**Background**

We supply motion parts to builders of camera gimbals, pan and tilt heads and light robot joints. They want one finished axis that they can bolt in and command over a bus: a small brushless servo motor with its driver and angle encoder built in. Today they join a motor, a sensor and a driver board themselves, and lose time on wiring and calibration.

**Goals**

- Hold 0.3 kg on a 100 mm arm, in any position. This needs 0.3 N m continuously, and 0.5 N m for short peaks.
- Reach 600 rpm unloaded at 24 V, and turn endlessly.
- Report absolute angle in 14 bits.
- Move without backlash, and smoothly enough at low speed for a camera.
- Turn freely by hand with the power off.

**Constraints**

- Size: at most 55 mm in diameter and 40 mm long. Mass: at most 210 g.
- Output: four M3 screws on a 25 mm circle. The buyers' load plates carry a centring boss 13 mm in diameter that reaches up to 18 mm into the motor.
- Mounting: four M3 screws on a 20 mm square, on the opposite end.
- Supply: 12 to 24 V DC, with all ratings at 24 V. It may draw 22 W at rated torque. Supply and RS485 share one plug, reachable with the motor mounted.
- Continuous torque applies in a 25 °C room, bolted to an aluminium plate 120 mm square and 3 mm thick. The motor must work from -20 to 85 °C, at reduced torque when hot. Use is dry and indoors.
- Volume: 1,500 a year.
- Cost to make: below 90 euros.
- The maker is a small precision machining and motor winding shop. The budget covers one hard tool for this product, and final assembly is by hand at a bench.

# The design

**What the arm asks of the motor**

The load needs 0.3 kg × 9.81 × 0.1 m = 0.29 N m, just inside the rated 0.3 N m. With the axis upright, the same weight tilts the rotor with 0.29 N m, and the bearings must take that. Hung upside down, the load and the rotor together pull with under 4 N.

**Torque without gears**

A small motor with a reducer would fit the space, but tooth play of half a degree moves the end of a 100 mm arm by 0.9 mm, and a reducer resists being turned by hand. So the motor drives the load directly.

That leaves the choice of which part turns. The wound core takes 9.5 mm of radius. In a 55 mm body, a rotor inside it would have its air gap at 18 mm. A cup outside the core, with 3 mm for gap, magnets and steel, has it at 24.5 mm. Torque at equal magnetic shear goes with the radius squared, so the inner rotor gives about half. The outer rotor wins, and there is room to shrink it: the core is 43 mm across and 15 mm tall, in a 49 mm body. Rated torque then needs a shear of 0.3 / (2π × 0.0215² × 0.015) = 6.9 kPa, and the peak 11.5 kPa, both modest.

**Winding for 24 V**

The core has 24 teeth and the rotor 28 poles. Their cogging repeats 168 times a turn, so each step is small. Each tooth carries 48 turns of 0.21 mm wire, with eight coils in series per phase.

- Voltage constant: 2 × 384 turns × 0.93 × 0.95 T × 0.015 m × 0.0215 m = 0.22 V s. The 0.95 T is an estimate for magnets 1.5 mm thick across a 0.3 mm gap.
- Unloaded speed: 24 V gives 13.9 V peak per phase, and 13.9 / 0.22 = 63 rad/s, or 600 rpm.
- Current: 1.5 × 0.22 = 0.33 N m per ampere, so 0.9 A for rated torque and 1.5 A for the peak. The driver's limit is 1.8 A.
- Resistance: 14.3 m of wire × 0.0172 / 0.0346 mm² = 7.1 ohms per phase. Rated torque loses 1.5 × 0.91² × 7.1 = 8.8 W with a cold winding, and about 11 W with a hot one.

**A deep hole where the shaft would be**

The load's boss reaches 18 mm into the middle of the motor. A thin shaft with small bearings would have to start below it: 18 mm of boss, 1 mm of floor, 16.2 mm of bearings at a useful spread, and 8 mm for sensor, board and cover. That is 43 mm, over the limit. With the bearings set closer it could fit in 40 mm, but it would carry the tilt worse and still be longer than a motor whose bearings stand beside the boss.

So the wall of the hole becomes the journal. The rotor cap's hub is 14.98 mm outside and 13.2 mm inside, and runs in two 6702 bearings, 15 × 21 × 4 mm. They stand 12.2 mm apart, so the tilting load is 0.29 / 0.0122 = 24 N on each, small against a static rating of several hundred newtons. The hub's 0.89 mm wall sees about 2 MPa.

A wave washer behind the lower outer ring preloads the pair with 25 N and takes out the play inside them. A spacer tube sets the washer's height, and a shim and circlip close the stack. Both inner rings slide on and are bonded, so no fitting force passes through the balls.

**The rotor cup**

A C45 steel ring, 1.2 mm thick, carries the return flux. Half a magnet, 1.75 mm wide at about 1 T, sends 1.75 / 1.2 = 1.5 T through it, which is as thin as I want it. The 28 magnets are 3.5 mm wide. Fingers on the cap's skirt space them, so no separate jig is needed at the bench.

The cap is aluminium, as are the base and cover. In steel, cap and base alone would add some 60 g and break the mass limit. The cap is bonded into the ring over about 600 mm². The peak torque puts 0.04 MPa on that bond.

**Getting 11 W out**

The core is bonded on an aluminium tube that rises from the base and holds both bearings. Heat goes down the tube, through the flange, and into four solid ribs in the rear cover that stand on the buyer's plate. The same ribs hold the mounting threads. These are blind, so no screw can reach the board.

At about 4 K/W the plate warms by 44 K, to about 70 °C. I expect the winding near 90 °C. Losses in driver and core add 4 K a watt, and must be worked out too. Bare aluminium at 70 °C burns a hand within seconds, and the plate is part of the builder's machine. So the motor bears a hot-surface mark, engraved in the cover's side and filled with black paint, and its manual must have the builder guard both, which will cost some cooling.

**Sensor and driver in 8 mm**

The brief asks for no passage through the motor, so a disc magnet may close the axis. It sits in a small stainless shaft at the hub's end, 1.4 mm above a 14-bit angle chip on the board. One magnet and one chip on the driver's own board cost less than a separate encoder.

The board is 45 mm across and hangs on three posts under the base. It measures phase current to close the torque loop. The bridge chip sends its heat through the board and a silicone pad into the cover.

**One tool, and the rest on the lathe**

Each motor takes 43 core sheets, or 64,500 a year, so the one hard tool is the lamination die. Cast housings would need a tool each, and their bearing seats and fits would still be turned. At 1,500 a year I turn cap, base, cover and ring from bar or tube, and mill what is not round. Bearings, washer, clip, magnets, connectors and screws are bought.

**Leads and plug**

No cable crosses the joint, so the output turns endlessly. Three phase leads and a thermistor pair pass through a slot in the flange to a latching plug under the board. They have 5 mm of free run for a plug that travels 4.2 mm.

Supply and bus share a six-pin socket that faces out through a notch in the cover's side. Its pins bear 1 A each, so plus and ground have two each.

**Assembly and service**

1. The wound core goes on the base, plug first through the slot.
2. The upper bearing goes in, then the rotor is lowered. The hub enters the bearing while the magnets are still 4 mm above the core, so they cannot snatch it sideways.
3. Spacer, washer, lower bearing, shim and circlip follow from below.
4. The board is screwed on and plugged in, and the cover closes with four screws.

The board can be exchanged. The bearings are bonded, so a worn motor is replaced whole.

**Check against the brief**

- Size: met, 49 of 55 mm in diameter and 33.5 of 40 mm long.
- Mass: met, about 180 of 210 g.
- 0.3 N m continuous: to be tested on the stated plate, both bare and with a vented guard round it. On a plastic bracket it is a short-time rating.
- 0.5 N m peak: to be tested with a cool winding, where it takes 1.5 × 7.1 = 10.7 V of the 13.9 V. Missed with a hot one: at 120 °C I estimate 0.4 N m. The coils need fewer turns of thicker wire, with current limit and power worked out anew.
- 600 rpm unloaded: to be tested, since it rests on the estimated flux and leaves nothing for drag. Fewer turns would raise it. At rated torque the winding's resistance leaves only a little over 300 rpm cold, and about 250 rpm hot.
- 22 W at rated torque: to be tested. Shaft and copper take about 18.5 W at 310 rpm, and the driver's losses come on top.
- 12 V supply: met at reduced ratings, with about 0.3 N m at stall while the winding is cold.
- Endless turning: met, with no stops or crossing cable. Free by hand: no gears or brake hold it, but the drag of magnets and bearings is still to be measured. An unpowered load therefore drops. Wherever that could hurt someone, the builder must balance the arm or catch its fall, and the motor's manual must say so.
- No backlash: met about the axis, with no gears. In tilt it is missed: the lower outer ring slides in a seat 0.02 mm wider than itself, so a reversing side load could move the end of a 100 mm arm by 0.02 / 12.2 × 100 = 0.16 mm. A pull above 25 N can lift the rotor by the upper bearing's own end play, about 0.1 mm. Before release the lower outer ring must be bonded too, once the washer has set the preload; a tube warmer than the hub may then load the balls more, so the warm preload is to be worked out first. The model still has this ring sliding.
- Smoothness: to be tested.
- 14-bit angle: met by the chip, 0.022° a step. Accuracy needs calibration.
- Output: met for the four M3 screws on 25 mm and for depth, with 20.3 mm to the shaft's end. Centring is open: in the 13.2 mm recess a 13 mm boss can sit 0.1 mm off, so the recess needs a closer bore, to a fit still to be asked of the buyer. The threads are open and 3 mm long, and a screw 1 mm longer touches the stator, so 3 mm is the limit.
- Mounting: met, four M3 on a 20 mm square, with screws 3 to 5 mm deep.
- One reachable plug: met, through the side, 4.6 mm above the plate.
- -20 to 85 °C: missed at the hot end. The six-pin socket is rated to 85 °C with its own warming included, so it must give way to a hotter-rated one. The rest is to be tested; the driver lowers the current when hot.
- One hard tool: met, the lamination die. 1,500 a year: not shown until the shop's hours a motor are added up.
- 90 euros: not costed; parts and those hours must be priced before release. Turned housings, a single board and bought bearings serve it.

design.py (build123d, millimetres) builds the pieces and their assembly, and ends with product, the parts list, where each made piece names the folder of its shop programs. Its other words: bodies: what moves as one, the first standing still; joins: how the copies of a body hold; joints: a tree, each at 0 in the pose drawn; flexible: thin and springy; cables: drawn only; order: each copy with the way it comes from, and how far; show: about six seconds of the product at work; stands: false if it is held, hung or bolted down; mounted: what a wall, door or bench holds; in_place: wound, tied or threaded where it sits; yearly: how many are made in a year; spec: the ratings, loads, sizes and flows of such a product; drives: what moves each axis; tools: tool points with their payload; tolerances: datums, sizes and fits that matter, by piece.

FILE: design.py
"""Direct-drive brushless servo motor, size 4315: 24 teeth, 28 poles, with its driver and a 14-bit encoder built in."""

import math

from build123d import *


# Outside
BODY_D = 49
LENGTH = 33.5
ROTOR_H = 20.5
RUNNING_GAP = 0.5
EDGE = 0.3  # chamfer of outside edges and lead-ins
BREAK = 0.15  # edge break at seams
ROTOR_ANGLE = -3.5
M3, M2, M2_CLEAR = 3, 2, 2.2

# Rotor cap: the output face, the hollow hub that runs in the bearings, and a skirt whose fingers space the magnets
CAP_D = 47.6
RIM_T, RIM_PLAY = 1, 0.1  # the rim only stops on the ring's step
SKIRT_BORE = 44  # the skirt is bonded in the magnets' bore, and its fingers key it to them
FINGER_H, FINGER_PLAY = 2, 0.1
CAP_T = 2
PAD_D, PAD_T = 30, 3  # thicker round the output threads; the load's screws go no deeper
PAD_EDGE = 0.7  # chamfer that clears the coils' heads
OUTPUT_CIRCLE, OUTPUT_MOUTH = 25, 3.2
RECESS_D, RECESS_DEPTH = 13.2, 21
RECESS_FOOT = 0.5  # chamfer at the foot of the recess
SPOT_D, SPOT_DEPTH = 11, 0.2  # spot face in its floor
HUB_LENGTH = 25.5  # from the output face
HUB_SHOULDER_D = 16.8  # bears on the upper inner ring

# Hollow shaft, which carries the encoder magnet
SHAFT_NOSE_D, SHAFT_BORE, SHAFT_LENGTH = 7.5, 4.5, 5.2
SHAFT_COLLAR_D, SHAFT_COLLAR_H = 9, 4.7
COLLAR_HOLE = 9.2
SHAFT_SEAT_D, SHAFT_SEAT_H, SHAFT_PLAY = 10, 3.7, 0.03  # bonded, so that the journal round it keeps its size
SENSE_MAGNET_D, SENSE_MAGNET_H = 8, 3  # gives about 120 mT at the chip and shuts the bore
MAGNET_POCKET_D = 8.1

# Magnetic circuit
TEETH, POLES = 24, 28
STATOR_D = 43
SHEET_T, SHEETS = 0.35, 43
STACK_H = SHEETS * SHEET_T
TOOTH_W, TOOTH_ROOT, TOOTH_NECK = 1.8, 13.6, 20.3  # width, and the radii between which it is parallel
SLOT_OPENING, SLOT_LIP, SLOT_R = 1.5, 20.9, 0.3
TOOTH_PITCH = 360 / TEETH
INSULATION_T, INSULATION_BORE, INSULATION_D = 0.2, 26.4, 42.6
COIL_FROM, COIL_TO, COIL_BUILD, TURNS = 14.2, 19.9, 0.65, 48
AIR_GAP, MAGNET_T, MAGNET_H, MAGNET_W = 0.3, 1.5, 15, 3.5  # 0.7 of the pole pitch wide
BOND = 0.02  # glue line
RING_BORE = STATOR_D + 2 * (AIR_GAP + MAGNET_T)
SKIRT_D, POCKET_W = RING_BORE - 2 * BOND, MAGNET_W + FINGER_PLAY

# Bearings 6702, ISO 15, with their preload
BEARING_BORE, BEARING_D, BEARING_W = 15, 21, 4
INNER_RING_D, OUTER_RING_BORE, SHIELD_BORE, SHIELD_SUNK = 16.8, 19.4, 17.1, 0.25
JOURNAL_D = BEARING_BORE - 0.02  # both inner rings slide on and are bonded, so no fitting force passes the balls
SPACER_BORE = 15.1  # the tube between the inner rings, whose length sets the washer's height
SEAT_D = BEARING_D + 0.02  # the upper outer ring is bonded in; the lower one slides
WAVE_D, WAVE_BORE, WAVE_T = 20.7, 17.7, 0.3
WAVE_FREE, WAVE_H = 1.1, 0.55
SHIM_D, SHIM_T = 17.5, 0.5  # picked in steps of 0.1 to close the stack up to the circlip
CLIP_GROOVE_D, CLIP_GROOVE_W, CLIP_T = 14.3, 1.1, 1  # DIN 471 15 x 1
CLIP_LUG, CLIP_LUG_W, CLIP_BACK, CLIP_GAP, CLIP_HOLE = 3.6, 3.4, 2.2, 3.3, 1.7

# Stator base
SPIGOT_D, SPIGOT_H, SPIGOT_PLAY = 47.4, 1, 0.06  # centres the cover
TUBE_D, TUBE_FLAT = 24, 11.5  # the flat clocks the laminations
CORE_PLAY = 0.06  # room for the adhesive
CORE_SHOULDER_D = 26
CLIP_ROOM_D, CLIP_ROOM_H = 23, 1.8
WIRE_WAY_D, WIRE_WAY_DEPTH = 38.8, 1.5  # ring-shaped room under the coils
LEAD_SLOT_R, LEAD_SLOT_W, LEAD_SLOT_ARC = 19.5, 3.2, 24  # passes the phase plug
POST_D, POST_H, POST_R, POST_ANGLES = 4.5, 4, 18, (65, 205, 335)  # uneven, so the board fits one way
COVER_SCREW_R = 21.3

# Rear cover
COVER_SEAT = 9
SEAM = 0.1  # the cover seats inside, not on its lip
COVER_WALL, COVER_FLOOR = 1.5, 1.2
CORNER_R = 2.2
MOUNT_SQUARE = 20
RIB_W = 6  # four ribs rise to the base: they hold the mounting threads and take the winding's heat to the mount
MOUNT_THREAD, MOUNT_DRILLED, M3_CORE = 6, 7.5, 2.5  # blind, so that no screw reaches the board; screws go 3 to 5 deep
NOTCH_W, NOTCH_FLANK = 15.6, 30  # width at the rim, and the flanks' angle
NOTCH_FLOOR, FRONT_WALL, NOTCH_R = 21.6, 1, 4
WINDOW_W, WINDOW_SILL = 12.8, 4.6  # takes a JST ZHR-6 plug
COVER_SCREW_L, SUNK_HEAD_D, HEAD_SUNK = 12, 4.48, 0.15  # ISO 10642 M2
MARK_R, MARK_LINE, MARK_DEPTH, MARK_Z = 5, 0.45, 0.5, 3.7  # hot-surface mark, engraved to a flat floor and filled with black paint

# Driver board and what stands on it
BOARD_D, BOARD_T, BOARD_FRONT = 45, 1.2, 20.2
RIB_PLAY, BOARD_CORNER_R = 0.4, 1  # the board has a bay round each rib
LEAD_BAY_W, LEAD_BAY_Y = 9, 17.6
BOARD_SCREW_L, PAN_HEAD_D, PAN_HEAD_H = 5, 4, 1.6  # ISO 7045 M2
BRIDGE_AT = (9.5, 0.5)  # the three-phase bridge chip
THERMAL_PAD, THERMAL_PAD_R, THERMAL_PAD_T, THERMAL_SQUEEZE = (5, 6), 2, 1.5, 0.35
PEDESTAL_W, PEDESTAL_H, NEST_PLAY = 8, 3.2, 0.2  # from rib to rib, with a nest for the thermal pad
PIN_PITCH = 1.5
SOCKET_Y, SOCKET_W, SOCKET_H, SOCKET_FRONT, SOCKET_BACK = -16.7, 12, 3.7, 4, 2  # JST S6B-ZR-SM4A-TF
SOCKET_MOUTH, SOCKET_DEPTH = (10.7, 2.7), 3.6
HEADER_PINS, HEADER_W, HEADER_H, HEADER_FRONT, HEADER_BACK = 5, 11.25, 2, 3.3, 2.8  # Molex 504050-0591, under the board
PLUG_W, PLUG_H, PLUG_IN, PLUG_OUT, PLUG_KEY = 8.8, 1.4, 4.2, 0.8, 0.5  # Molex 504051-0501
PLUG_PLAY, LATCH_AT, LATCH_L, LATCH_H, LATCH_PROUD = 0.06, 1.2, 1.2, 0.5, 0.15  # its side latches
SENSOR_BODY, SENSOR_H, SENSOR_PITCH, SENSOR_SPAN = (3.9, 4.9), 1.6, 1.27, 6  # SO-8
LEAD_D, SENSE_LEAD_D, WIRE_D = 0.9, 0.5, 0.25  # over their insulation
LEAD_BEND, LEAD_LAID_FROM = 2.8, 24  # radius of the leads' bends, and the angle from the slot at which they lie side by side
LEAD_Y, LEAD_SLACK = 19.6, 5  # where they come down, and their free run behind the plug: more than it travels
HEADER_Y = LEAD_Y - LEAD_BEND - LEAD_SLACK - PLUG_OUT - HEADER_FRONT
SPLICE_D, SPLICE_L, STAR_R = 1.4, 4, 15
BEAD_D, BEAD_L, BEAD_ANGLE = 1, 3, 135  # the winding's thermistor, in a slot, against both its coils

# Heights above the mounting face
RING_Z = LENGTH - ROTOR_H
FLANGE_Z = RING_Z - RUNNING_GAP
STACK_Z = 14
LOWER_BEARING_Z = 10.8
TUBE_TOP = 29.5
FINGER_Z = STACK_Z + MAGNET_H - FINGER_H  # the hub's shoulder lies level with the fingers' tips
UPPER_BEARING_Z = FINGER_Z - BEARING_W
SPACER_Z = LOWER_BEARING_Z + BEARING_W
CLIP_Z = LOWER_BEARING_Z - SHIM_T - CLIP_T
HUB_END_Z = LENGTH - HUB_LENGTH
BOARD_TOP = COVER_SEAT - POST_H
BOARD_Z = BOARD_TOP - BOARD_T
NEST_Z = BOARD_Z - THERMAL_PAD_T + THERMAL_SQUEEZE
COIL_Z = STACK_Z - INSULATION_T - COIL_BUILD

# The same in the pieces' own coordinates: the base stands on its seat, the ring on its open end, the cap hangs from its face
FLANGE_T = FLANGE_Z - COVER_SEAT
CORE_SEAT = STACK_Z - COVER_SEAT
TUBE_H = TUBE_TOP - COVER_SEAT
UPPER_SEAT = UPPER_BEARING_Z - COVER_SEAT
LOWER_SEAT = LOWER_BEARING_Z + BEARING_W + WAVE_H - COVER_SEAT
HUB_SHOULDER = LENGTH - FINGER_Z
SPACER_L = UPPER_BEARING_Z - SPACER_Z
GROOVE_TOP = CLIP_Z + CLIP_GROOVE_W - LENGTH  # the clip bears on the lower flank
COVER_H = COVER_SEAT + SPIGOT_H - SEAM

ON_FLOOR = (Align.CENTER, Align.CENTER, Align.MIN)
DIAGONALS = (45, 135, 225, 315)


def polar(radius, angle):
    return radius * math.cos(math.radians(angle)), radius * math.sin(math.radians(angle))


POSTS = [polar(POST_R, angle) for angle in POST_ANGLES]
COVER_SCREWS = [polar(COVER_SCREW_R, angle) for angle in DIAGONALS]
OUTPUT_HOLES = [polar(OUTPUT_CIRCLE / 2, angle) for angle in DIAGONALS]
MOUNT_HOLES = [polar(MOUNT_SQUARE / math.sqrt(2), angle) for angle in DIAGONALS]


def half_section(*corners):
    """The half section of a turned piece, from corners (diameter, z) or (diameter, z, chamfer)."""
    with BuildSketch(Plane.XZ, mode=Mode.PRIVATE) as section:
        with BuildLine():
            Polyline([(d / 2, z) for d, z, *_ in corners], close=True)
        make_face()
        for d, z, *size in corners:
            if size:
                chamfer(section.vertices().sort_by_distance((d / 2, z, 0))[0], size[0])
    return section.sketch


# Rotor


def make_rotor_cap():
    ledge = SPOT_DEPTH - RECESS_DEPTH
    seat = SHAFT_SEAT_H - HUB_LENGTH
    rim = CAP_D - RIM_PLAY
    with BuildPart() as cap:
        revolve(half_section(
            (RECESS_D, 0, BREAK), (rim, 0, BREAK), (rim, -RIM_T), (SKIRT_D, -RIM_T), (SKIRT_D, -HUB_SHOULDER, EDGE),
            (SKIRT_BORE, -HUB_SHOULDER), (SKIRT_BORE, -CAP_T),
            (PAD_D, -CAP_T), (PAD_D, -PAD_T, PAD_EDGE), (HUB_SHOULDER_D, -PAD_T), (HUB_SHOULDER_D, -HUB_SHOULDER),
            (JOURNAL_D, -HUB_SHOULDER), (JOURNAL_D, -HUB_LENGTH, EDGE),
            (SHAFT_SEAT_D, -HUB_LENGTH, EDGE), (SHAFT_SEAT_D, seat), (COLLAR_HOLE, seat), (COLLAR_HOLE, -RECESS_DEPTH),
            (SPOT_D, -RECESS_DEPTH), (SPOT_D, ledge), (RECESS_D, ledge, RECESS_FOOT)), Axis.Z)
        with BuildSketch(Plane.XY.offset(GROOVE_TOP)):  # circlip groove
            Circle(HUB_SHOULDER_D / 2)
            Circle(CLIP_GROOVE_D / 2, mode=Mode.SUBTRACT)
        extrude(amount=-CLIP_GROOVE_W, mode=Mode.SUBTRACT)
        with BuildSketch(Plane.YZ.offset(STATOR_D / 2)):  # a magnet's pocket, with its lead-in
            with Locations((0, -HUB_SHOULDER)):
                Rectangle(POCKET_W, FINGER_H, align=(Align.CENTER, Align.MIN))
                Trapezoid(POCKET_W + 2 * EDGE, EDGE, 45, align=(Align.CENTER, Align.MIN))
        pocket = extrude(amount=(BODY_D - STATOR_D) / 2, mode=Mode.PRIVATE)
        with PolarLocations(0, POLES):
            add(pocket, mode=Mode.SUBTRACT)
        with Locations(*OUTPUT_HOLES):
            CounterSinkHole(M3 / 2, OUTPUT_MOUTH / 2, counter_sink_angle=90)
    return cap.part


def make_rotor_ring():
    step = ROTOR_H - RIM_T
    with BuildPart() as ring:
        revolve(half_section(
            (RING_BORE, 0, EDGE), (BODY_D, 0, EDGE), (BODY_D, ROTOR_H, EDGE), (CAP_D, ROTOR_H, BREAK), (CAP_D, step), (RING_BORE, step, BREAK)), Axis.Z)
    return ring.part


def make_rotor_magnet():
    with BuildPart() as magnet:
        with BuildSketch():
            Circle(RING_BORE / 2 - BOND)
            Circle(STATOR_D / 2 + AIR_GAP, mode=Mode.SUBTRACT)
            Rectangle(RING_BORE, MAGNET_W, align=(Align.MIN, Align.CENTER), mode=Mode.INTERSECT)
        extrude(amount=MAGNET_H)
        chamfer(magnet.edges(), BREAK)
    return magnet.part


def make_hollow_shaft():
    seat = SHAFT_SEAT_D - SHAFT_PLAY
    with BuildPart() as shaft:
        revolve(half_section(
            (MAGNET_POCKET_D, 0, EDGE), (seat, 0, BREAK), (seat, SHAFT_SEAT_H, BREAK), (SHAFT_COLLAR_D, SHAFT_SEAT_H),
            (SHAFT_COLLAR_D, SHAFT_COLLAR_H, BREAK), (SHAFT_NOSE_D, SHAFT_COLLAR_H), (SHAFT_NOSE_D, SHAFT_LENGTH, BREAK),
            (SHAFT_BORE, SHAFT_LENGTH, BREAK), (SHAFT_BORE, SENSE_MAGNET_H), (MAGNET_POCKET_D, SENSE_MAGNET_H)), Axis.Z)
    return shaft.part


def make_encoder_magnet():
    with BuildPart() as magnet:
        Cylinder(SENSE_MAGNET_D / 2, SENSE_MAGNET_H, align=ON_FLOOR)
        fillet(magnet.edges().filter_by(GeomType.CIRCLE), 0.2)
    return magnet.part


# Bearings


def make_bearing_inner_ring():
    with BuildPart() as ring:
        revolve(half_section((BEARING_BORE, 0, 0.2), (INNER_RING_D, 0), (INNER_RING_D, BEARING_W), (BEARING_BORE, BEARING_W, 0.2)), Axis.Z)
    return ring.part


def make_bearing_outer_ring():
    shield = BEARING_W - SHIELD_SUNK
    with BuildPart() as ring:
        revolve(half_section(
            (OUTER_RING_BORE, 0), (BEARING_D, 0, 0.2), (BEARING_D, BEARING_W, 0.2), (OUTER_RING_BORE, BEARING_W),
            (OUTER_RING_BORE, shield), (SHIELD_BORE, shield), (SHIELD_BORE, SHIELD_SUNK), (OUTER_RING_BORE, SHIELD_SUNK)), Axis.Z)
    return ring.part


def make_bearing_spacer():
    with BuildPart() as spacer:
        revolve(half_section((SPACER_BORE, 0, EDGE), (INNER_RING_D, 0), (INNER_RING_D, SPACER_L), (SPACER_BORE, SPACER_L, EDGE)), Axis.Z)
    return spacer.part


def wave_edge(diameter):
    rise = (WAVE_H - WAVE_T) / 2
    return Edge.make_spline([(*polar(diameter / 2, a), rise + polar(rise, 3 * a)[0]) for a in range(0, 360, 10)], periodic=True)


def make_wave_washer():
    with BuildPart() as washer:
        extrude(Face.make_surface_from_curves(wave_edge(WAVE_BORE), wave_edge(WAVE_D)), amount=WAVE_T, dir=(0, 0, 1))
    return washer.part


def make_shim():
    with BuildPart() as shim:
        Cylinder(SHIM_D / 2, SHIM_T, align=ON_FLOOR)
        Hole(BEARING_BORE / 2 + 0.05)
    return shim.part


def make_circlip():
    inner = CLIP_GROOVE_D / 2
    across = (CLIP_GAP + CLIP_LUG_W) / 2
    down = math.sqrt((inner + CLIP_LUG - CLIP_HOLE) ** 2 - across**2)
    with BuildPart() as clip:
        with BuildSketch() as flat:
            with Locations((0, 0.2 * CLIP_BACK)):
                Circle(inner + 0.8 * CLIP_BACK)  # off centre: the ring thins towards its lugs
            with Locations((-across, -0.6 * inner), (across, -0.6 * inner)):
                Rectangle(CLIP_LUG_W, inner + CLIP_LUG, align=(Align.CENTER, Align.MAX))
            Circle(inner + CLIP_LUG, mode=Mode.INTERSECT)
            Circle(inner, mode=Mode.SUBTRACT)
            Rectangle(CLIP_GAP, inner + 2 * CLIP_LUG, align=(Align.CENTER, Align.MAX), mode=Mode.SUBTRACT)
            fillet(flat.vertices(), 0.15 * CLIP_BACK)
            with Locations((-across, -down), (across, -down)):
                Circle(CLIP_HOLE / 2, mode=Mode.SUBTRACT)
        extrude(amount=CLIP_T)
    return clip.part


# Stator


def slot_corners():
    """The slot that lies on +x, between two parallel teeth; it runs out past the rim."""
    flank = [Vector(r, -TOOTH_W / 2).rotate(Axis.Z, TOOTH_PITCH / 2) for r in (TOOTH_ROOT, TOOTH_NECK)]
    side = [*((p.X, p.Y) for p in flank), (SLOT_LIP, SLOT_OPENING / 2), (STATOR_D / 2 + 0.5, SLOT_OPENING / 2)]
    return [(x, -y) for x, y in side] + side[::-1]


def slot_outline():
    with BuildSketch(mode=Mode.PRIVATE) as slot:
        Polygon(*slot_corners(), align=None)
        fillet(slot.vertices(), SLOT_R)
    return slot.sketch


def lamination_outline():
    slot = slot_outline()
    with BuildSketch(mode=Mode.PRIVATE) as sheet:
        Circle((TUBE_D + CORE_PLAY) / 2)
        with Locations((0, -TUBE_FLAT - CORE_PLAY)):
            Rectangle(TUBE_D, TUBE_D, align=(Align.CENTER, Align.MAX), mode=Mode.SUBTRACT)
        bore = sheet.face()
        Circle(STATOR_D / 2)
        add(bore, mode=Mode.SUBTRACT)
        with PolarLocations(0, TEETH):
            add(slot, mode=Mode.SUBTRACT)
    return sheet.sketch


def make_lamination():
    with BuildPart() as lamination:
        extrude(lamination_outline(), amount=SHEET_T)
    return lamination.part


def make_slot_insulation():
    with BuildSketch() as lined:
        Polygon(*slot_corners(), align=None)
        offset(amount=-INSULATION_T, kind=Kind.INTERSECTION)
    with BuildPart() as coat:
        with BuildSketch(Plane.XY.offset(-INSULATION_T)):
            Circle(INSULATION_D / 2)
            Circle(INSULATION_BORE / 2, mode=Mode.SUBTRACT)
            with PolarLocations(0, TEETH):
                add(lined.sketch, mode=Mode.SUBTRACT)
        extrude(amount=STACK_H + 2 * INSULATION_T)
        extrude(lamination_outline(), amount=STACK_H, mode=Mode.SUBTRACT)
    return coat.part


def make_coil():
    """The turns round the tooth on +x, drawn as one bundle."""
    wide, high = TOOTH_W + 2 * INSULATION_T, STACK_H + 2 * INSULATION_T
    with BuildPart() as coil:
        with BuildSketch(Plane.YZ.offset(COIL_FROM)):
            with Locations((0, STACK_H / 2)):
                RectangleRounded(wide + 2 * COIL_BUILD, high + 2 * COIL_BUILD, 1.5 * COIL_BUILD)
        extrude(amount=COIL_TO - COIL_FROM)
        chamfer([edge for end in coil.faces().filter_by(Axis.X) for edge in end.edges()], EDGE)
        with BuildSketch(Plane.YZ):
            with Locations((0, STACK_H / 2)):
                Rectangle(wide, high)
        extrude(amount=STATOR_D / 2, mode=Mode.SUBTRACT)
    return coil.part


def make_splice():
    with BuildPart() as sleeve:
        Cylinder(SPLICE_D / 2, SPLICE_L, rotation=(90, 0, 0))
    return sleeve.part


def make_thermistor():
    with BuildPart() as bead:
        Cylinder(BEAD_D / 2, BEAD_L, align=ON_FLOOR)
        fillet(bead.edges().sort_by(Axis.Z)[-1], EDGE)
    return bead.part


def lead_slot_outline():
    with BuildSketch(mode=Mode.PRIVATE) as slot:
        SlotArc(CenterArc((0, 0), LEAD_SLOT_R, 90 - LEAD_SLOT_ARC / 2, LEAD_SLOT_ARC, mode=Mode.PRIVATE), LEAD_SLOT_W)
    return slot.sketch


def make_stator_base():
    spigot = SPIGOT_D - SPIGOT_PLAY
    with BuildPart() as base:
        revolve(half_section(
            (CLIP_ROOM_D, 0), (spigot, 0, EDGE), (spigot, SPIGOT_H), (BODY_D, SPIGOT_H), (BODY_D, FLANGE_T, EDGE),
            (CORE_SHOULDER_D, FLANGE_T), (CORE_SHOULDER_D, CORE_SEAT), (TUBE_D, CORE_SEAT), (TUBE_D, TUBE_H, EDGE),
            (SEAT_D, TUBE_H, EDGE), (SEAT_D, UPPER_SEAT), (OUTER_RING_BORE, UPPER_SEAT), (OUTER_RING_BORE, LOWER_SEAT),
            (SEAT_D, LOWER_SEAT), (SEAT_D, CLIP_ROOM_H, EDGE), (CLIP_ROOM_D, CLIP_ROOM_H)), Axis.Z)
        with BuildSketch(Plane.XY.offset(FLANGE_T)):  # wire way
            Circle(WIRE_WAY_D / 2)
            Circle(CORE_SHOULDER_D / 2, mode=Mode.SUBTRACT)
        extrude(amount=-WIRE_WAY_DEPTH, mode=Mode.SUBTRACT)
        with Locations((0, -TUBE_FLAT, CORE_SEAT)):
            Box(TUBE_D, TUBE_D, TUBE_H, align=(Align.CENTER, Align.MAX, Align.MIN), mode=Mode.SUBTRACT)
        extrude(lead_slot_outline(), amount=FLANGE_T, dir=(0, 0, 1), mode=Mode.SUBTRACT)
        with BuildSketch():
            with Locations(*POSTS):
                Circle(POST_D / 2)
        extrude(amount=-POST_H)
        with Locations(*POSTS, *COVER_SCREWS):
            Hole(M2 / 2)
    return base.part


# Rear cover


def sharp_corners(face):
    """The vertices of an outline at which two edges meet at an angle."""
    ends = [(edge @ t, edge % t) for edge in face.edges() for t in (0, 1)]
    ways = lambda vertex: [way for at, way in ends if (at - Vector(vertex)).length < 1e-4]
    return [vertex for vertex in face.vertices() if Vector.cross(*ways(vertex)).length > 0.01]


def cover_room_outline(with_pedestal):
    """The room in the cover: round, with a flat behind the notch and four ribs; lower down, the pedestal crosses it."""
    with BuildSketch(mode=Mode.PRIVATE) as room:
        Circle(BODY_D / 2 - COVER_WALL)
        with Locations((0, FRONT_WALL - NOTCH_FLOOR)):
            Rectangle(BODY_D, BODY_D, align=(Align.CENTER, Align.MAX), mode=Mode.SUBTRACT)
        for hole, screw in zip(MOUNT_HOLES, COVER_SCREWS):
            SlotCenterPoint(screw, hole, RIB_W, mode=Mode.SUBTRACT)
        if with_pedestal:
            SlotCenterPoint((MOUNT_SQUARE / 2, 0), MOUNT_HOLES[0], PEDESTAL_W, mode=Mode.SUBTRACT)
        fillet([corner for face in room.faces() for corner in sharp_corners(face)], CORNER_R)
    return room.sketch


def nest_outline():
    with BuildSketch(mode=Mode.PRIVATE) as nest:
        with Locations(BRIDGE_AT):
            RectangleRounded(*(side + 2 * NEST_PLAY for side in THERMAL_PAD), THERMAL_PAD_R + NEST_PLAY)
    return nest.sketch


def notch_corners():
    """The notch round the socket: a flat floor, and flanks that run out past the rim."""
    rim = math.sqrt(BODY_D**2 - NOTCH_W**2) / 2
    across = lambda y: NOTCH_W / 2 + (y - rim) / math.tan(math.radians(NOTCH_FLANK))
    side = [(across(y), -y) for y in (BODY_D / 2 + 1, NOTCH_FLOOR)]
    return side + [(-x, y) for x, y in side[::-1]]


def hot_mark_outline():
    """The hot-surface mark: three waves over a bar, in a triangle."""
    corners = lambda radius: [polar(radius, angle) for angle in (90, 210, 330)]
    wave = [(polar(0.2, 60 * k)[1], 0.3 * k - 0.6) for k in range(7)]
    with BuildSketch(mode=Mode.PRIVATE) as mark:
        Polygon(*corners(MARK_R), align=None)
        Polygon(*corners(MARK_R - 2 * MARK_LINE), align=None, mode=Mode.SUBTRACT)
        with Locations((0, -1.3)):
            Rectangle(4, MARK_LINE)
        with Locations((-1, 0), (0, 0), (1, 0)):
            Polygon(*[(x + MARK_LINE / 2, y) for x, y in wave], *[(x - MARK_LINE / 2, y) for x, y in wave[::-1]], align=None)
    return mark.sketch


def make_rear_cover():
    with BuildPart() as cover:
        revolve(half_section((0, 0), (BODY_D, 0, EDGE), (BODY_D, COVER_H), (SPIGOT_D, COVER_H, BREAK), (SPIGOT_D, COVER_SEAT), (0, COVER_SEAT)), Axis.Z)
        for outline, floor in ((cover_room_outline(False), PEDESTAL_H), (cover_room_outline(True), COVER_FLOOR), (nest_outline(), NEST_Z)):
            extrude(Pos(Z=floor) * outline, amount=COVER_H, dir=(0, 0, 1), mode=Mode.SUBTRACT)
        with BuildSketch() as notch:
            Polygon(*notch_corners(), align=None)
            fillet(notch.vertices().group_by(Axis.Y)[-1], NOTCH_R)
        extrude(amount=COVER_H, dir=(0, 0, 1), mode=Mode.SUBTRACT)
        with Locations((0, -NOTCH_FLOOR, WINDOW_SILL)):
            Box(WINDOW_W, WINDOW_W, COVER_H, align=ON_FLOOR, mode=Mode.SUBTRACT)
        with Locations(*[Location(at, (180, 0, 0)) for at in MOUNT_HOLES]):
            CounterBoreHole(M3_CORE / 2, M3 / 2, MOUNT_THREAD, depth=MOUNT_DRILLED)
        with Locations(*[Location(at, (180, 0, 0)) for at in COVER_SCREWS]):
            CounterSinkHole(M2_CLEAR / 2, SUNK_HEAD_D / 2 + HEAD_SUNK, counter_sink_angle=90)
        mark = Plane.YZ.offset(BODY_D / 2 - MARK_DEPTH) * (Pos(Y=MARK_Z) * hot_mark_outline())
        extrude(mark, amount=2 * MARK_DEPTH, dir=(1, 0, 0), mode=Mode.SUBTRACT)
    return cover.part


def make_cover_screw():
    cone = (SUNK_HEAD_D - M2) / 2
    with BuildPart() as screw:
        revolve(half_section((0, 0), (SUNK_HEAD_D, 0), (M2, -cone), (M2, -COVER_SCREW_L, 0.2), (0, -COVER_SCREW_L)), Axis.Z)
        with BuildSketch():
            RegularPolygon(0.65, 6, major_radius=False)
        extrude(amount=-0.8, mode=Mode.SUBTRACT)
    return screw.part


# Electronics


def board_outline():
    with BuildSketch(mode=Mode.PRIVATE) as outline:
        Circle(BOARD_D / 2)
        with Locations((0, -BOARD_FRONT)):
            Rectangle(BOARD_D, BOARD_D, align=(Align.CENTER, Align.MAX), mode=Mode.SUBTRACT)
        with Locations((0, LEAD_BAY_Y)):
            Rectangle(LEAD_BAY_W, BOARD_D, align=(Align.CENTER, Align.MIN), mode=Mode.SUBTRACT)
        for hole, screw in zip(MOUNT_HOLES, COVER_SCREWS):
            SlotCenterPoint(screw, hole, RIB_W + 2 * RIB_PLAY, mode=Mode.SUBTRACT)
        offset(amount=-BOARD_CORNER_R * 2)
        offset(amount=BOARD_CORNER_R * 2)
        fillet(outline.vertices().filter_by_position(Axis.Y, LEAD_BAY_Y - 0.01, LEAD_BAY_Y + 0.01).filter_by_position(Axis.X, -LEAD_BAY_W, LEAD_BAY_W), BOARD_CORNER_R)
    return outline.sketch


def make_driver_board():
    with BuildPart() as board:
        extrude(board_outline(), amount=BOARD_T, dir=(0, 0, 1))
        with Locations(*POSTS):
            Hole(M2_CLEAR / 2)
    return board.part


def make_bus_socket():
    """Six pins, mouth toward -y."""
    with BuildPart() as socket:
        with Locations((0, -SOCKET_FRONT)):
            Box(SOCKET_W, SOCKET_FRONT + SOCKET_BACK, SOCKET_H, align=(Align.CENTER, Align.MIN, Align.MIN))
        with BuildSketch(Plane.XZ.offset(SOCKET_FRONT)):
            with Locations((0, SOCKET_H / 2)):
                Rectangle(*SOCKET_MOUTH)
            with Locations((0, SOCKET_H / 2 + 0.3)):  # the pins stand off centre, so the plug fits one way
                with GridLocations(PIN_PITCH, 0, 6, 1):
                    Circle(0.25, mode=Mode.SUBTRACT)
        extrude(amount=-SOCKET_DEPTH, mode=Mode.SUBTRACT)
        with Locations((0, SOCKET_BACK)):
            with GridLocations(PIN_PITCH, 0, 6, 1):
                Box(0.5, 1.4, 0.5, align=ON_FLOOR)  # solder tails
    return socket.part


def plug_section(play):
    with BuildSketch(mode=Mode.PRIVATE) as section:
        with Locations((0, HEADER_H / 2)):
            Rectangle(PLUG_W + play, PLUG_H + play)
        chamfer(section.vertices().group_by(Axis.Y)[0], PLUG_KEY)  # the key
    return Plane.XZ.offset(-HEADER_FRONT) * section.sketch


def make_phase_socket():
    """Three phases and the thermistor's pair, mouth toward +y."""
    with BuildPart() as socket:
        with Locations((0, HEADER_FRONT)):
            Box(HEADER_W, HEADER_FRONT + HEADER_BACK, HEADER_H, align=(Align.CENTER, Align.MAX, Align.MIN))
        extrude(plug_section(PLUG_PLAY), amount=PLUG_IN, dir=(0, -1, 0), mode=Mode.SUBTRACT)
        with Locations((0, HEADER_FRONT - LATCH_AT + PLUG_PLAY, HEADER_H / 2)):  # windows for the latches
            Box(HEADER_W, LATCH_L + 2 * PLUG_PLAY, LATCH_H + PLUG_PLAY, align=(Align.CENTER, Align.MAX, Align.MIN), mode=Mode.SUBTRACT)
        with Locations((0, -HEADER_BACK)):
            with GridLocations(PIN_PITCH, 0, HEADER_PINS, 1):
                Box(0.4, 0.8, 0.3, align=ON_FLOOR)  # solder tails
    return socket.part


def make_phase_plug():
    with BuildPart() as plug:
        extrude(plug_section(0), amount=PLUG_IN, dir=(0, -1, 0))
        with BuildSketch(Plane.XY.offset(HEADER_H / 2 + PLUG_PLAY / 2)):  # latches, with their lead-in
            with Locations((0, HEADER_FRONT - LATCH_AT)):
                Polygon((-PLUG_W / 2, -LATCH_L), (PLUG_W / 2, -LATCH_L), (PLUG_W / 2 + LATCH_PROUD, 0), (-PLUG_W / 2 - LATCH_PROUD, 0), align=None)
        extrude(amount=LATCH_H)
        with Locations((0, HEADER_FRONT + PLUG_PLAY, HEADER_H / 2)):
            Box(PLUG_W + 1, PLUG_OUT - PLUG_PLAY, PLUG_H, align=(Align.CENTER, Align.MIN, Align.CENTER))  # grip
        extrude(plug_section(0), amount=PLUG_OUT, dir=(0, 1, 0))
    return plug.part


def make_angle_sensor():
    with BuildPart() as chip:
        Box(*SENSOR_BODY, SENSOR_H, align=ON_FLOOR)
        chamfer(chip.faces().sort_by(Axis.Z)[-1].edges(), BREAK)
        with GridLocations(0, SENSOR_PITCH, 1, 4):
            Box(SENSOR_SPAN, 0.4, 0.3, align=ON_FLOOR)  # leads
    return chip.part


def make_thermal_pad():
    with BuildPart() as pad:
        with BuildSketch():
            RectangleRounded(*THERMAL_PAD, THERMAL_PAD_R)
        extrude(amount=THERMAL_PAD_T)
    return pad.part


def make_board_screw():
    with BuildPart() as screw:
        Cylinder(PAN_HEAD_D / 2, PAN_HEAD_H, align=ON_FLOOR)
        fillet(screw.edges().sort_by(Axis.Z)[-1], PAN_HEAD_H / 2)
        revolve(half_section((0, 0), (M2, 0), (M2, -BOARD_SCREW_L, 0.2), (0, -BOARD_SCREW_L)), Axis.Z)
        with BuildSketch(Plane.XY.offset(PAN_HEAD_H)):  # cross recess
            Rectangle(2, 0.5)
            Rectangle(0.5, 2)
        extrude(amount=-1, mode=Mode.SUBTRACT)
    return screw.part


# The winding: AabBCcaABbcC twice round, eight coils in series in each phase
def tooth_angle(tooth):
    return (tooth - 1.5) * TOOTH_PITCH


PHASE_TEETH = [[1, 6, 7, 12, 13, 18, 19, 24], [3, 8, 9, 14, 15, 20, 21, 26], [4, 5, 10, 11, 16, 17, 22, 23]]
JUMPER_TRACKS, LEAD_TRACKS, STAR_TRACKS = (18.3, 18.7, 19.1), (17.3, 16.1, 14.9), (STAR_R, STAR_R - 0.3, STAR_R + 0.3)  # a radius for each phase
JUMPER_Z = COIL_Z - 0.9
LEAD_Z = FLANGE_Z - WIRE_WAY_DEPTH + 0.6
SPLICE_Z, STAR_ANGLE = COIL_Z - SPLICE_D / 2, tooth_angle(-2.5)
SPLICES = [(radius, tooth_angle(teeth[0] + 0.5)) for radius, teeth in zip(LEAD_TRACKS, PHASE_TEETH)]  # bonded across two coils, they hold the leads
BEAD_R = (BEAD_D / 2 + TOOTH_W / 2 + INSULATION_T + COIL_BUILD) / math.sin(math.radians(TOOTH_PITCH / 2))


def on_stator(radius, angle, z, onward, up=0):
    """A point of a wire that runs round the axis, with its direction."""
    return ["stator", [*polar(radius, angle), z], list(Vector(0, onward, up).rotate(Axis.Z, angle).normalized())]


def jumper(radius, first, second):
    """The wire from one coil to the next of its phase, under the coils between them."""
    start, end = tooth_angle(first) + 1, tooth_angle(second) - 1
    steps = 2 if second - first == 1 else 6
    under = [on_stator(radius, start + (end - start) * k / steps, JUMPER_Z, 1) for k in range(1, steps)]
    return [on_stator(radius, start, COIL_Z, 1, -1), *under, on_stator(radius, end, COIL_Z, 1, 1)]


def half_splice(radius):
    """The angle from a sleeve's middle to its mouth."""
    return math.degrees(math.asin(SPLICE_L / 2 / radius))


def star_wire(radius, tooth):
    """The wire from a phase's last coil into the mouth of the star point's sleeve."""
    start, mouth = tooth_angle(tooth - TEETH), STAR_ANGLE + half_splice(radius)
    return [on_stator(radius, start, COIL_Z, -1, -1), *[on_stator(radius, angle, SPLICE_Z, -1) for angle in (start - TOOTH_PITCH / 2, mouth)]]


def coil_tail(radius, angle):
    """The wire from a lead's splice up into the phase's first coil."""
    mouth = angle - half_splice(radius)
    return [on_stator(radius, mouth, SPLICE_Z, -1), on_stator(radius, mouth - TOOTH_PITCH / 3, COIL_Z, -1, 1.3)]


def from_plug(pin, radius, side):
    """From the plug along the board's underside, up through its bay and the flange's slot, and into the wire way on one side."""
    x = (pin - (HEADER_PINS + 1) / 2) * PIN_PITCH
    bend = Vector(x, LEAD_Y - LEAD_BEND, BOARD_Z - HEADER_H / 2)
    inward = Vector(side, -1).normalized()
    way = [(bend - Vector(0, LEAD_SLACK), (0, 1, 0)), (bend, (0, 1, 0)), (bend + Vector(0, LEAD_BEND, LEAD_BEND), (0, 0, 1)),
           ((x, LEAD_Y, LEAD_Z - LEAD_BEND), (0, 0, 1)), (Vector(x, LEAD_Y, LEAD_Z) + inward * LEAD_BEND, inward)]
    return [*[["stator", list(at), list(onward)] for at, onward in way], on_stator(radius, 90 - side * LEAD_LAID_FROM, LEAD_Z, -side)]


def phase_lead(pin, radius, angle):
    mouth = angle + half_splice(radius)
    rise = min(mouth + TOOTH_PITCH, 90 - LEAD_LAID_FROM)
    along = [on_stator(radius, rise, LEAD_Z, -1)] if rise < 90 - LEAD_LAID_FROM else []
    return [*from_plug(pin, radius, 1), *along, on_stator(radius, mouth, SPLICE_Z, -1)]


def sense_lead(pin, radius):
    foot = BEAD_ANGLE - math.degrees((STACK_Z - LEAD_Z) / radius)
    return [*from_plug(pin, radius, -1), on_stator(radius, foot, LEAD_Z, 1), on_stator(radius, BEAD_ANGLE, STACK_Z, 0, 1)]


if __name__ == "__main__":
    lamination, coil, magnet = make_lamination(), make_coil(), make_rotor_magnet()
    inner_ring, outer_ring = make_bearing_inner_ring(), make_bearing_outer_ring()
    cover_screw, board_screw, splice = make_cover_screw(), make_board_screw(), make_splice()
    turned = lambda z, angle=ROTOR_ANGLE: Location((0, 0, z), (0, 0, angle))
    assembly = Compound(children=[
        Location((0, 0, 0)) * make_rear_cover(),  # Rear cover-1
        Location((0, 0, COVER_SEAT)) * make_stator_base(),  # Stator base-1
        *[Location((0, 0, STACK_Z + k * SHEET_T)) * lamination for k in range(SHEETS)],  # Stator lamination
        Location((0, 0, STACK_Z)) * make_slot_insulation(),  # Slot insulation-1
        *[turned(STACK_Z, tooth_angle(k)) * coil for k in range(TEETH)],  # Stator coil
        Location((*polar(STAR_R, STAR_ANGLE), SPLICE_Z), (0, 0, STAR_ANGLE)) * splice,  # Star point-1
        *[Location((*polar(radius, angle), SPLICE_Z), (0, 0, angle)) * splice for radius, angle in SPLICES],  # Lead splice
        Location((*polar(BEAD_R, BEAD_ANGLE), STACK_Z)) * make_thermistor(),  # Winding thermistor-1
        *[Location((0, 0, z)) * outer_ring for z in (UPPER_BEARING_Z, LOWER_BEARING_Z)],  # Bearing outer ring
        *[turned(z) * inner_ring for z in (UPPER_BEARING_Z, LOWER_BEARING_Z)],  # Bearing inner ring
        turned(SPACER_Z) * make_bearing_spacer(),  # Bearing spacer-1
        Location((0, 0, SPACER_Z)) * make_wave_washer(),  # Wave washer-1
        turned(LENGTH) * make_rotor_cap(),  # Rotor cap-1
        turned(RING_Z) * make_rotor_ring(),  # Rotor ring-1
        *[turned(STACK_Z, ROTOR_ANGLE + k * 360 / POLES) * magnet for k in range(0, POLES, 2)],  # Rotor magnet north
        *[turned(STACK_Z, ROTOR_ANGLE + k * 360 / POLES) * magnet for k in range(1, POLES, 2)],  # Rotor magnet south
        turned(HUB_END_Z) * make_hollow_shaft(),  # Hollow shaft-1
        turned(HUB_END_Z) * make_encoder_magnet(),  # Encoder magnet-1
        turned(LOWER_BEARING_Z - SHIM_T) * make_shim(),  # Shim-1
        turned(CLIP_Z) * make_circlip(),  # Circlip-1
        Location((0, 0, BOARD_Z)) * make_driver_board(),  # Driver board-1
        Location((0, 0, BOARD_TOP)) * make_angle_sensor(),  # Encoder chip-1
        Location((0, SOCKET_Y, BOARD_TOP)) * make_bus_socket(),  # Supply and bus socket-1
        Location((0, HEADER_Y, BOARD_Z), (0, 180, 0)) * make_phase_socket(),  # Phase socket-1
        Location((0, HEADER_Y, BOARD_Z), (0, 180, 0)) * make_phase_plug(),  # Phase plug-1
        Location((*BRIDGE_AT, NEST_Z)) * make_thermal_pad(),  # Thermal pad-1
        *[Location((*at, BOARD_Z), (180, 0, 0)) * board_screw for at in POSTS],  # Board screw with thread lock
        *[Location((*at, HEAD_SUNK), (180, 0, 0)) * cover_screw for at in COVER_SCREWS],  # Cover screw with thread lock
    ])


def copies(name, count):
    return [f"{name}-{k + 1}" for k in range(count)]


def tapped(d, pitch, places, top, bottom):
    return [{"male": False, "d": d, "pitch": pitch, "from": [*at, top], "to": [*at, bottom]} for at in places]


def coils_beside(angle):
    """The two coils on either side of the slot at this angle."""
    before = math.floor((angle - tooth_angle(0)) / TOOTH_PITCH)
    return [COILS[tooth % TEETH] for tooth in (before, before + 1)]


LAMINATIONS, COILS, LEAD_SPLICES = copies("Stator lamination", SHEETS), copies("Stator coil", TEETH), copies("Lead splice", 3)
NORTH_MAGNETS, SOUTH_MAGNETS = copies("Rotor magnet north", POLES // 2), copies("Rotor magnet south", POLES // 2)
MAGNETS = NORTH_MAGNETS + SOUTH_MAGNETS
BEARING = "ball bearing 6702 ZZ C3, 15 x 21 x 4"
MAGNET = f"neodymium arc magnet N42H, {MAGNET_H} x {MAGNET_W} x {MAGNET_T}, magnetised radially"
SPLICE = {"bought": f"tinned splice in heat-shrink sleeve, {SPLICE_D} x {SPLICE_L}", "material": "copper", "finish": "black plastic", "grams": 0.02}
UP, DOWN = [0, 0, 1], [0, 0, -1]

product = {
    "name": "Brushless servo motor 4315 with driver and encoder",
    "yearly": 1500,
    "pieces": {
        "Rear cover": {"folder": "rear_cover", "material": "aluminium 6061-T6", "finish": "#8e8c92 anodised aluminium",
                       "threads": tapped(M3, 0.5, MOUNT_HOLES, 0, MOUNT_THREAD)},
        "Stator base": {"folder": "stator_base", "material": "aluminium 6061-T6", "finish": "#8e8c92 anodised aluminium",
                        "threads": tapped(M2, 0.4, COVER_SCREWS, 0, FLANGE_T) + tapped(M2, 0.4, POSTS, -POST_H, FLANGE_T - WIRE_WAY_DEPTH)},
        "Stator lamination": {"folder": "stator_lamination", "material": "electrical steel M270-35A", "finish": "steel"},
        "Slot insulation": {"bought": "epoxy resin slot insulation, class F, fused on from powder, 0.2 thick", "material": "epoxy resin", "finish": "#6f7d46 plastic", "grams": 2.6},
        "Stator coil": {"bought": f"enamelled copper wire 0.21, class F, coil of {TURNS} turns", "material": "copper", "finish": "copper", "grams": 0.56},
        "Star point": SPLICE,
        "Lead splice": SPLICE,
        "Winding thermistor": {"bought": "NTC thermistor 10k B3435, 150 C, bead 1 x 3 in polyimide, on PTFE leads", "material": "epoxy", "finish": "#b5651d plastic", "grams": 0.01},
        "Bearing outer ring": {"bought": BEARING, "material": "bearing steel", "finish": "ground steel", "grams": 2.2},
        "Bearing inner ring": {"bought": BEARING, "material": "bearing steel", "finish": "ground steel", "grams": 1.2},
        "Bearing spacer": {"folder": "bearing_spacer", "material": "aluminium 6061-T6", "finish": "aluminium"},
        "Wave washer": {"bought": f"wave spring washer for bearing 6702, {WAVE_D} x {WAVE_BORE} x {WAVE_T}, free height {WAVE_FREE}, 25 N",
                        "material": "spring steel", "finish": "bright steel", "grams": 0.21, "flexible": True},
        "Rotor cap": {"folder": "rotor_cap", "material": "aluminium 6061-T6", "finish": "#1c1c20 anodised aluminium",
                      "threads": tapped(M3, 0.5, OUTPUT_HOLES, 0, -PAD_T)},
        "Rotor ring": {"folder": "rotor_ring", "material": "steel C45", "finish": "#b8b6be nickel"},
        "Rotor magnet north": {"bought": f"{MAGNET}, north inward, end marked red", "material": "neodymium magnet", "finish": "nickel", "grams": 0.58},
        "Rotor magnet south": {"bought": f"{MAGNET}, south inward", "material": "neodymium magnet", "finish": "nickel", "grams": 0.58},
        "Hollow shaft": {"folder": "hollow_shaft", "material": "stainless steel 303", "finish": "stainless steel"},
        "Encoder magnet": {"bought": "disc magnet 8 x 3, magnetised across, neodymium N35SH, epoxy coated", "material": "neodymium magnet", "finish": "black paint", "grams": 1.13},
        "Shim": {"bought": "shim ring 15 x 17.5 x 0.5, steel", "material": "steel strip, cold rolled", "finish": "steel", "grams": 0.24},
        "Circlip": {"bought": "shaft circlip DIN 471 15 x 1, groove 14.3 x 1.1", "material": "spring steel", "finish": "blackened spring steel", "grams": 0.72},
        "Driver board": {"folder": "driver_board", "material": "FR4", "finish": "green plastic"},
        "Encoder chip": {"bought": "magnetic angle encoder chip MT6816CT, 14 bit, SO-8", "material": "epoxy", "finish": "black plastic", "grams": 0.08},
        "Supply and bus socket": {"bought": "socket JST S6B-ZR-SM4A-TF, 6 pins at 1.5 mm, 1 A a pin", "material": "PA6", "finish": "#e8e0c8 plastic", "grams": 0.3},
        "Phase socket": {"bought": "socket Molex Pico-Lock 504050-0591, 5 pins at 1.5 mm, 3 A", "material": "PA6", "finish": "black plastic", "grams": 0.17},
        "Phase plug": {"bought": "plug Molex Pico-Lock 504051-0501, 5 pins at 1.5 mm, 3 A", "material": "PA6", "finish": "white plastic", "grams": 0.09},
        "Thermal pad": {"folder": "thermal_pad", "material": "silicone", "finish": "#7fa3c8 rubber"},  # filled with ceramic, 3 W/m K
        "Board screw with thread lock": {"bought": "ISO7045 M2x5"},
        "Cover screw with thread lock": {"bought": "ISO10642 M2x12", "finish": "blackened steel"},
    },
    "bodies": {
        "stator": ["Rear cover-1", "Stator base-1"],
        "rotor": ["Rotor cap-1", "Rotor ring-1", *MAGNETS, "Hollow shaft-1", "Encoder magnet-1", "Bearing spacer-1", "Shim-1", "Circlip-1", *copies("Bearing inner ring", 2)],
    },
    "joins": [
        *[[below, above, "glue"] for below, above in zip(LAMINATIONS, LAMINATIONS[1:])],  # baked bonding varnish
        *[[sheet, "Stator base-1", "glue"] for sheet in LAMINATIONS],
        *[["Slot insulation-1", sheet, "glue"] for sheet in LAMINATIONS],
        *[[coil, "Slot insulation-1", "glue"] for coil in COILS],  # impregnating varnish
        *[["Star point-1", coil, "glue"] for coil in coils_beside(STAR_ANGLE)],  # epoxy
        *[[splice, coil, "glue"] for splice, (_, angle) in zip(LEAD_SPLICES, SPLICES) for coil in coils_beside(angle)],  # epoxy
        *[["Winding thermistor-1", coil, "glue"] for coil in coils_beside(BEAD_ANGLE)],  # epoxy
        ["Bearing outer ring-1", "Stator base-1", "glue"],  # retaining compound
        *[[ring, "Rotor cap-1", "glue"] for ring in copies("Bearing inner ring", 2)],  # retaining compound, against creep
        ["Rotor cap-1", "Rotor ring-1", "glue"],  # the magnets' epoxy, good for 150 C, over 600 mm2
        *[[magnet, "Rotor ring-1", "glue"] for magnet in MAGNETS],
        ["Hollow shaft-1", "Rotor cap-1", "glue"],  # retaining compound
        ["Encoder magnet-1", "Hollow shaft-1", "glue"],
        ["Circlip-1", "Rotor cap-1", "snap"],
        *[[part, "Driver board-1", "solder"] for part in ("Encoder chip-1", "Supply and bus socket-1", "Phase socket-1")],
        ["Phase plug-1", "Phase socket-1", "snap"],
    ],
    "joints": [{"name": "output", "type": "hinge", "on": "stator", "moves": "rotor", "at": [0, 0, LENGTH], "axis": UP}],
    # The ratings hold at 24 V and 25 C: 0.3 N m takes 0.9 A, up to about 310 rpm; unloaded it runs at about 600 rpm.
    # On a poorer mount or in hot air the driver lowers the current by its two thermistors. At 12 V it stalls at 0.3 N m.
    "drives": [{"joint": "output", "by": ["Stator coil-1", "Rotor ring-1"], "rated": 0.3, "peak": 0.5, "speed": 3600, "brake": False}],
    "tools": [{"on": "Rotor cap-1", "at": [0, 0, LENGTH], "payload_kg": 0.3}],
    # Supply: 12 to 24 V, 1.8 A at most, on pins 5 and 6 of the six-pin socket; ground on pins 3 and 4; RS485 A and B on pins 1 and 2.
    # Motor rail: the supply behind a 2 A slow fuse and a polarity transistor, which lets braking current back out; it feeds the 2.5 A bridge.
    # Logic rail: 3.3 V, 0.1 A, from the step-down converter; it feeds controller, encoder chip, current amplifiers and transceiver.
    # Motor: bridge outputs, pins 3 to 5 of the phase socket and plug (3 A), three leads of AWG 26, their splices, eight coils a phase, star point.
    # Current: shunts under two half bridges, read to 2 A either way, close the torque loop and hold the limit of 1.8 A.
    # Winding thermistor: two leads of AWG 32 to pins 1 and 2; the controller reads it, and at 120 C a comparator shuts the bridge by itself.
    # Encoder chip and a second thermistor sit on the board. There is no brake and no stop input: the machine cuts the supply.
    "cables": [
        *[{"d": LEAD_D, "finish": f"{colour} plastic", "through": phase_lead(pin, *splice)} for pin, splice, colour in zip((5, 4, 3), SPLICES, ("red", "yellow", "blue"))],
        *[{"d": SENSE_LEAD_D, "finish": "white plastic", "through": sense_lead(pin, BEAD_R + side * SENSE_LEAD_D / 2)} for pin, side in ((1, 1), (2, -1))],
        *[{"d": WIRE_D, "finish": "copper", "through": coil_tail(*splice)} for splice in SPLICES],
        *[{"d": WIRE_D, "finish": "copper", "through": jumper(radius, first, second)}
          for teeth, radius in zip(PHASE_TEETH, JUMPER_TRACKS) for first, second in zip(teeth, teeth[1:])],
        *[{"d": WIRE_D, "finish": "copper", "through": star_wire(radius, teeth[-1])} for teeth, radius in zip(PHASE_TEETH, STAR_TRACKS)],
    ],
    "order": [
        {"group": "wound core", "steps": [
            {"put": [LAMINATIONS[0]]},
            *[{"put": [sheet], "from": UP, "travel": 5} for sheet in LAMINATIONS[1:]],
            {"put": ["Slot insulation-1"], "in_place": "poured"},  # sprayed on as powder and fused
            {"put": COILS, "in_place": "wound"},
            *[{"put": [part], "from": DOWN, "travel": 8} for part in ("Star point-1", *LEAD_SPLICES, "Winding thermistor-1")],
        ]},
        {"group": "rotor", "steps": [
            {"put": ["Rotor ring-1"]},
            {"put": ["Rotor cap-1"], "from": UP, "travel": 30},
            {"put": NORTH_MAGNETS, "from": DOWN, "travel": 25},  # one by one, into every second pocket
            {"put": SOUTH_MAGNETS, "from": DOWN, "travel": 25},
            {"put": ["Hollow shaft-1"], "from": DOWN, "travel": 10},
            {"put": ["Encoder magnet-1"], "from": DOWN, "travel": 10},
        ]},
        {"group": "driver", "steps": [
            {"put": ["Driver board-1"]},
            {"put": ["Encoder chip-1", "Supply and bus socket-1"], "from": UP, "travel": 10},
            {"put": ["Phase socket-1"], "from": DOWN, "travel": 10},
        ]},
        {"group": "cover", "steps": [
            {"put": ["Rear cover-1"]},
            {"put": ["Thermal pad-1"], "from": UP, "travel": 12},
        ]},
        {"put": ["Stator base-1"]},
        {"put": ["@wound core"], "from": UP, "travel": 25},  # its plug hangs 25 below it, and is through the slot before the core meets the tube
        {"put": ["Bearing outer ring-1", "Bearing inner ring-1"], "from": UP, "travel": 12},
        {"put": ["@rotor"], "from": UP, "travel": 30},  # the hub runs in the upper bearing before the magnets reach the core
        {"put": ["Bearing spacer-1"], "from": DOWN, "travel": 25},
        {"put": ["Wave washer-1"], "from": DOWN, "travel": 15},
        {"put": ["Bearing outer ring-2", "Bearing inner ring-2"], "from": DOWN, "travel": 15},
        {"put": ["Shim-1"], "from": DOWN, "travel": 10},
        {"put": ["Circlip-1"], "from": DOWN, "travel": 10},
        {"put": ["@driver"], "from": DOWN, "travel": 10},
        {"put": copies("Board screw with thread lock", 3), "from": DOWN, "travel": 10},
        {"put": ["Phase plug-1"], "path": [[0, LEAD_SLACK, 0], [0, 0, -6]]},  # on the board's open underside; it came with the core
        {"put": ["@cover"], "from": DOWN, "travel": 12},
        {"put": copies("Cover screw with thread lock", 4), "from": DOWN, "travel": 15},
    ],
    "show": [
        {"move": {"output": 90}, "seconds": 1},
        {"move": {"output": -90}, "seconds": 1.5},
        {"move": {"output": 0}, "seconds": 1},
        {"move": {"output": 720}, "seconds": 2.5, "steady": True},
    ],
    "stands": False,
    "mounted": ["Rear cover-1"],
    "tolerances": {
        "Rotor cap": {"features": [{"at": [JOURNAL_D / 2, 0, -HUB_LENGTH / 2], "size": "js6", "ra": 0.8},
                                   {"at": [SKIRT_D / 2, 0, -CAP_T], "size": "js7"}]},
        "Rotor ring": {"features": [{"at": [RING_BORE / 2, 0, ROTOR_H / 2], "size": "JS7"}]},
        "Stator base": {"features": [{"at": [SEAT_D / 2, 0, top - BEARING_W / 2], "size": "JS6", "ra": 0.8} for top in (TUBE_H, LOWER_SEAT)]},
    },
    "spec": {
        "size": [BODY_D, BODY_D, LENGTH], "grams": 180, "volts": 24, "watts": 22, "rpm": 600, "celsius": [-20, 85],
        "mates": [["Rotor cap-1", f"PCD {OUTPUT_CIRCLE}"], ["Rear cover-1", f"holes {MOUNT_SQUARE}"]],
        "loads": [{"joint": "output", "newton_metres": 0.5}],
    },
}
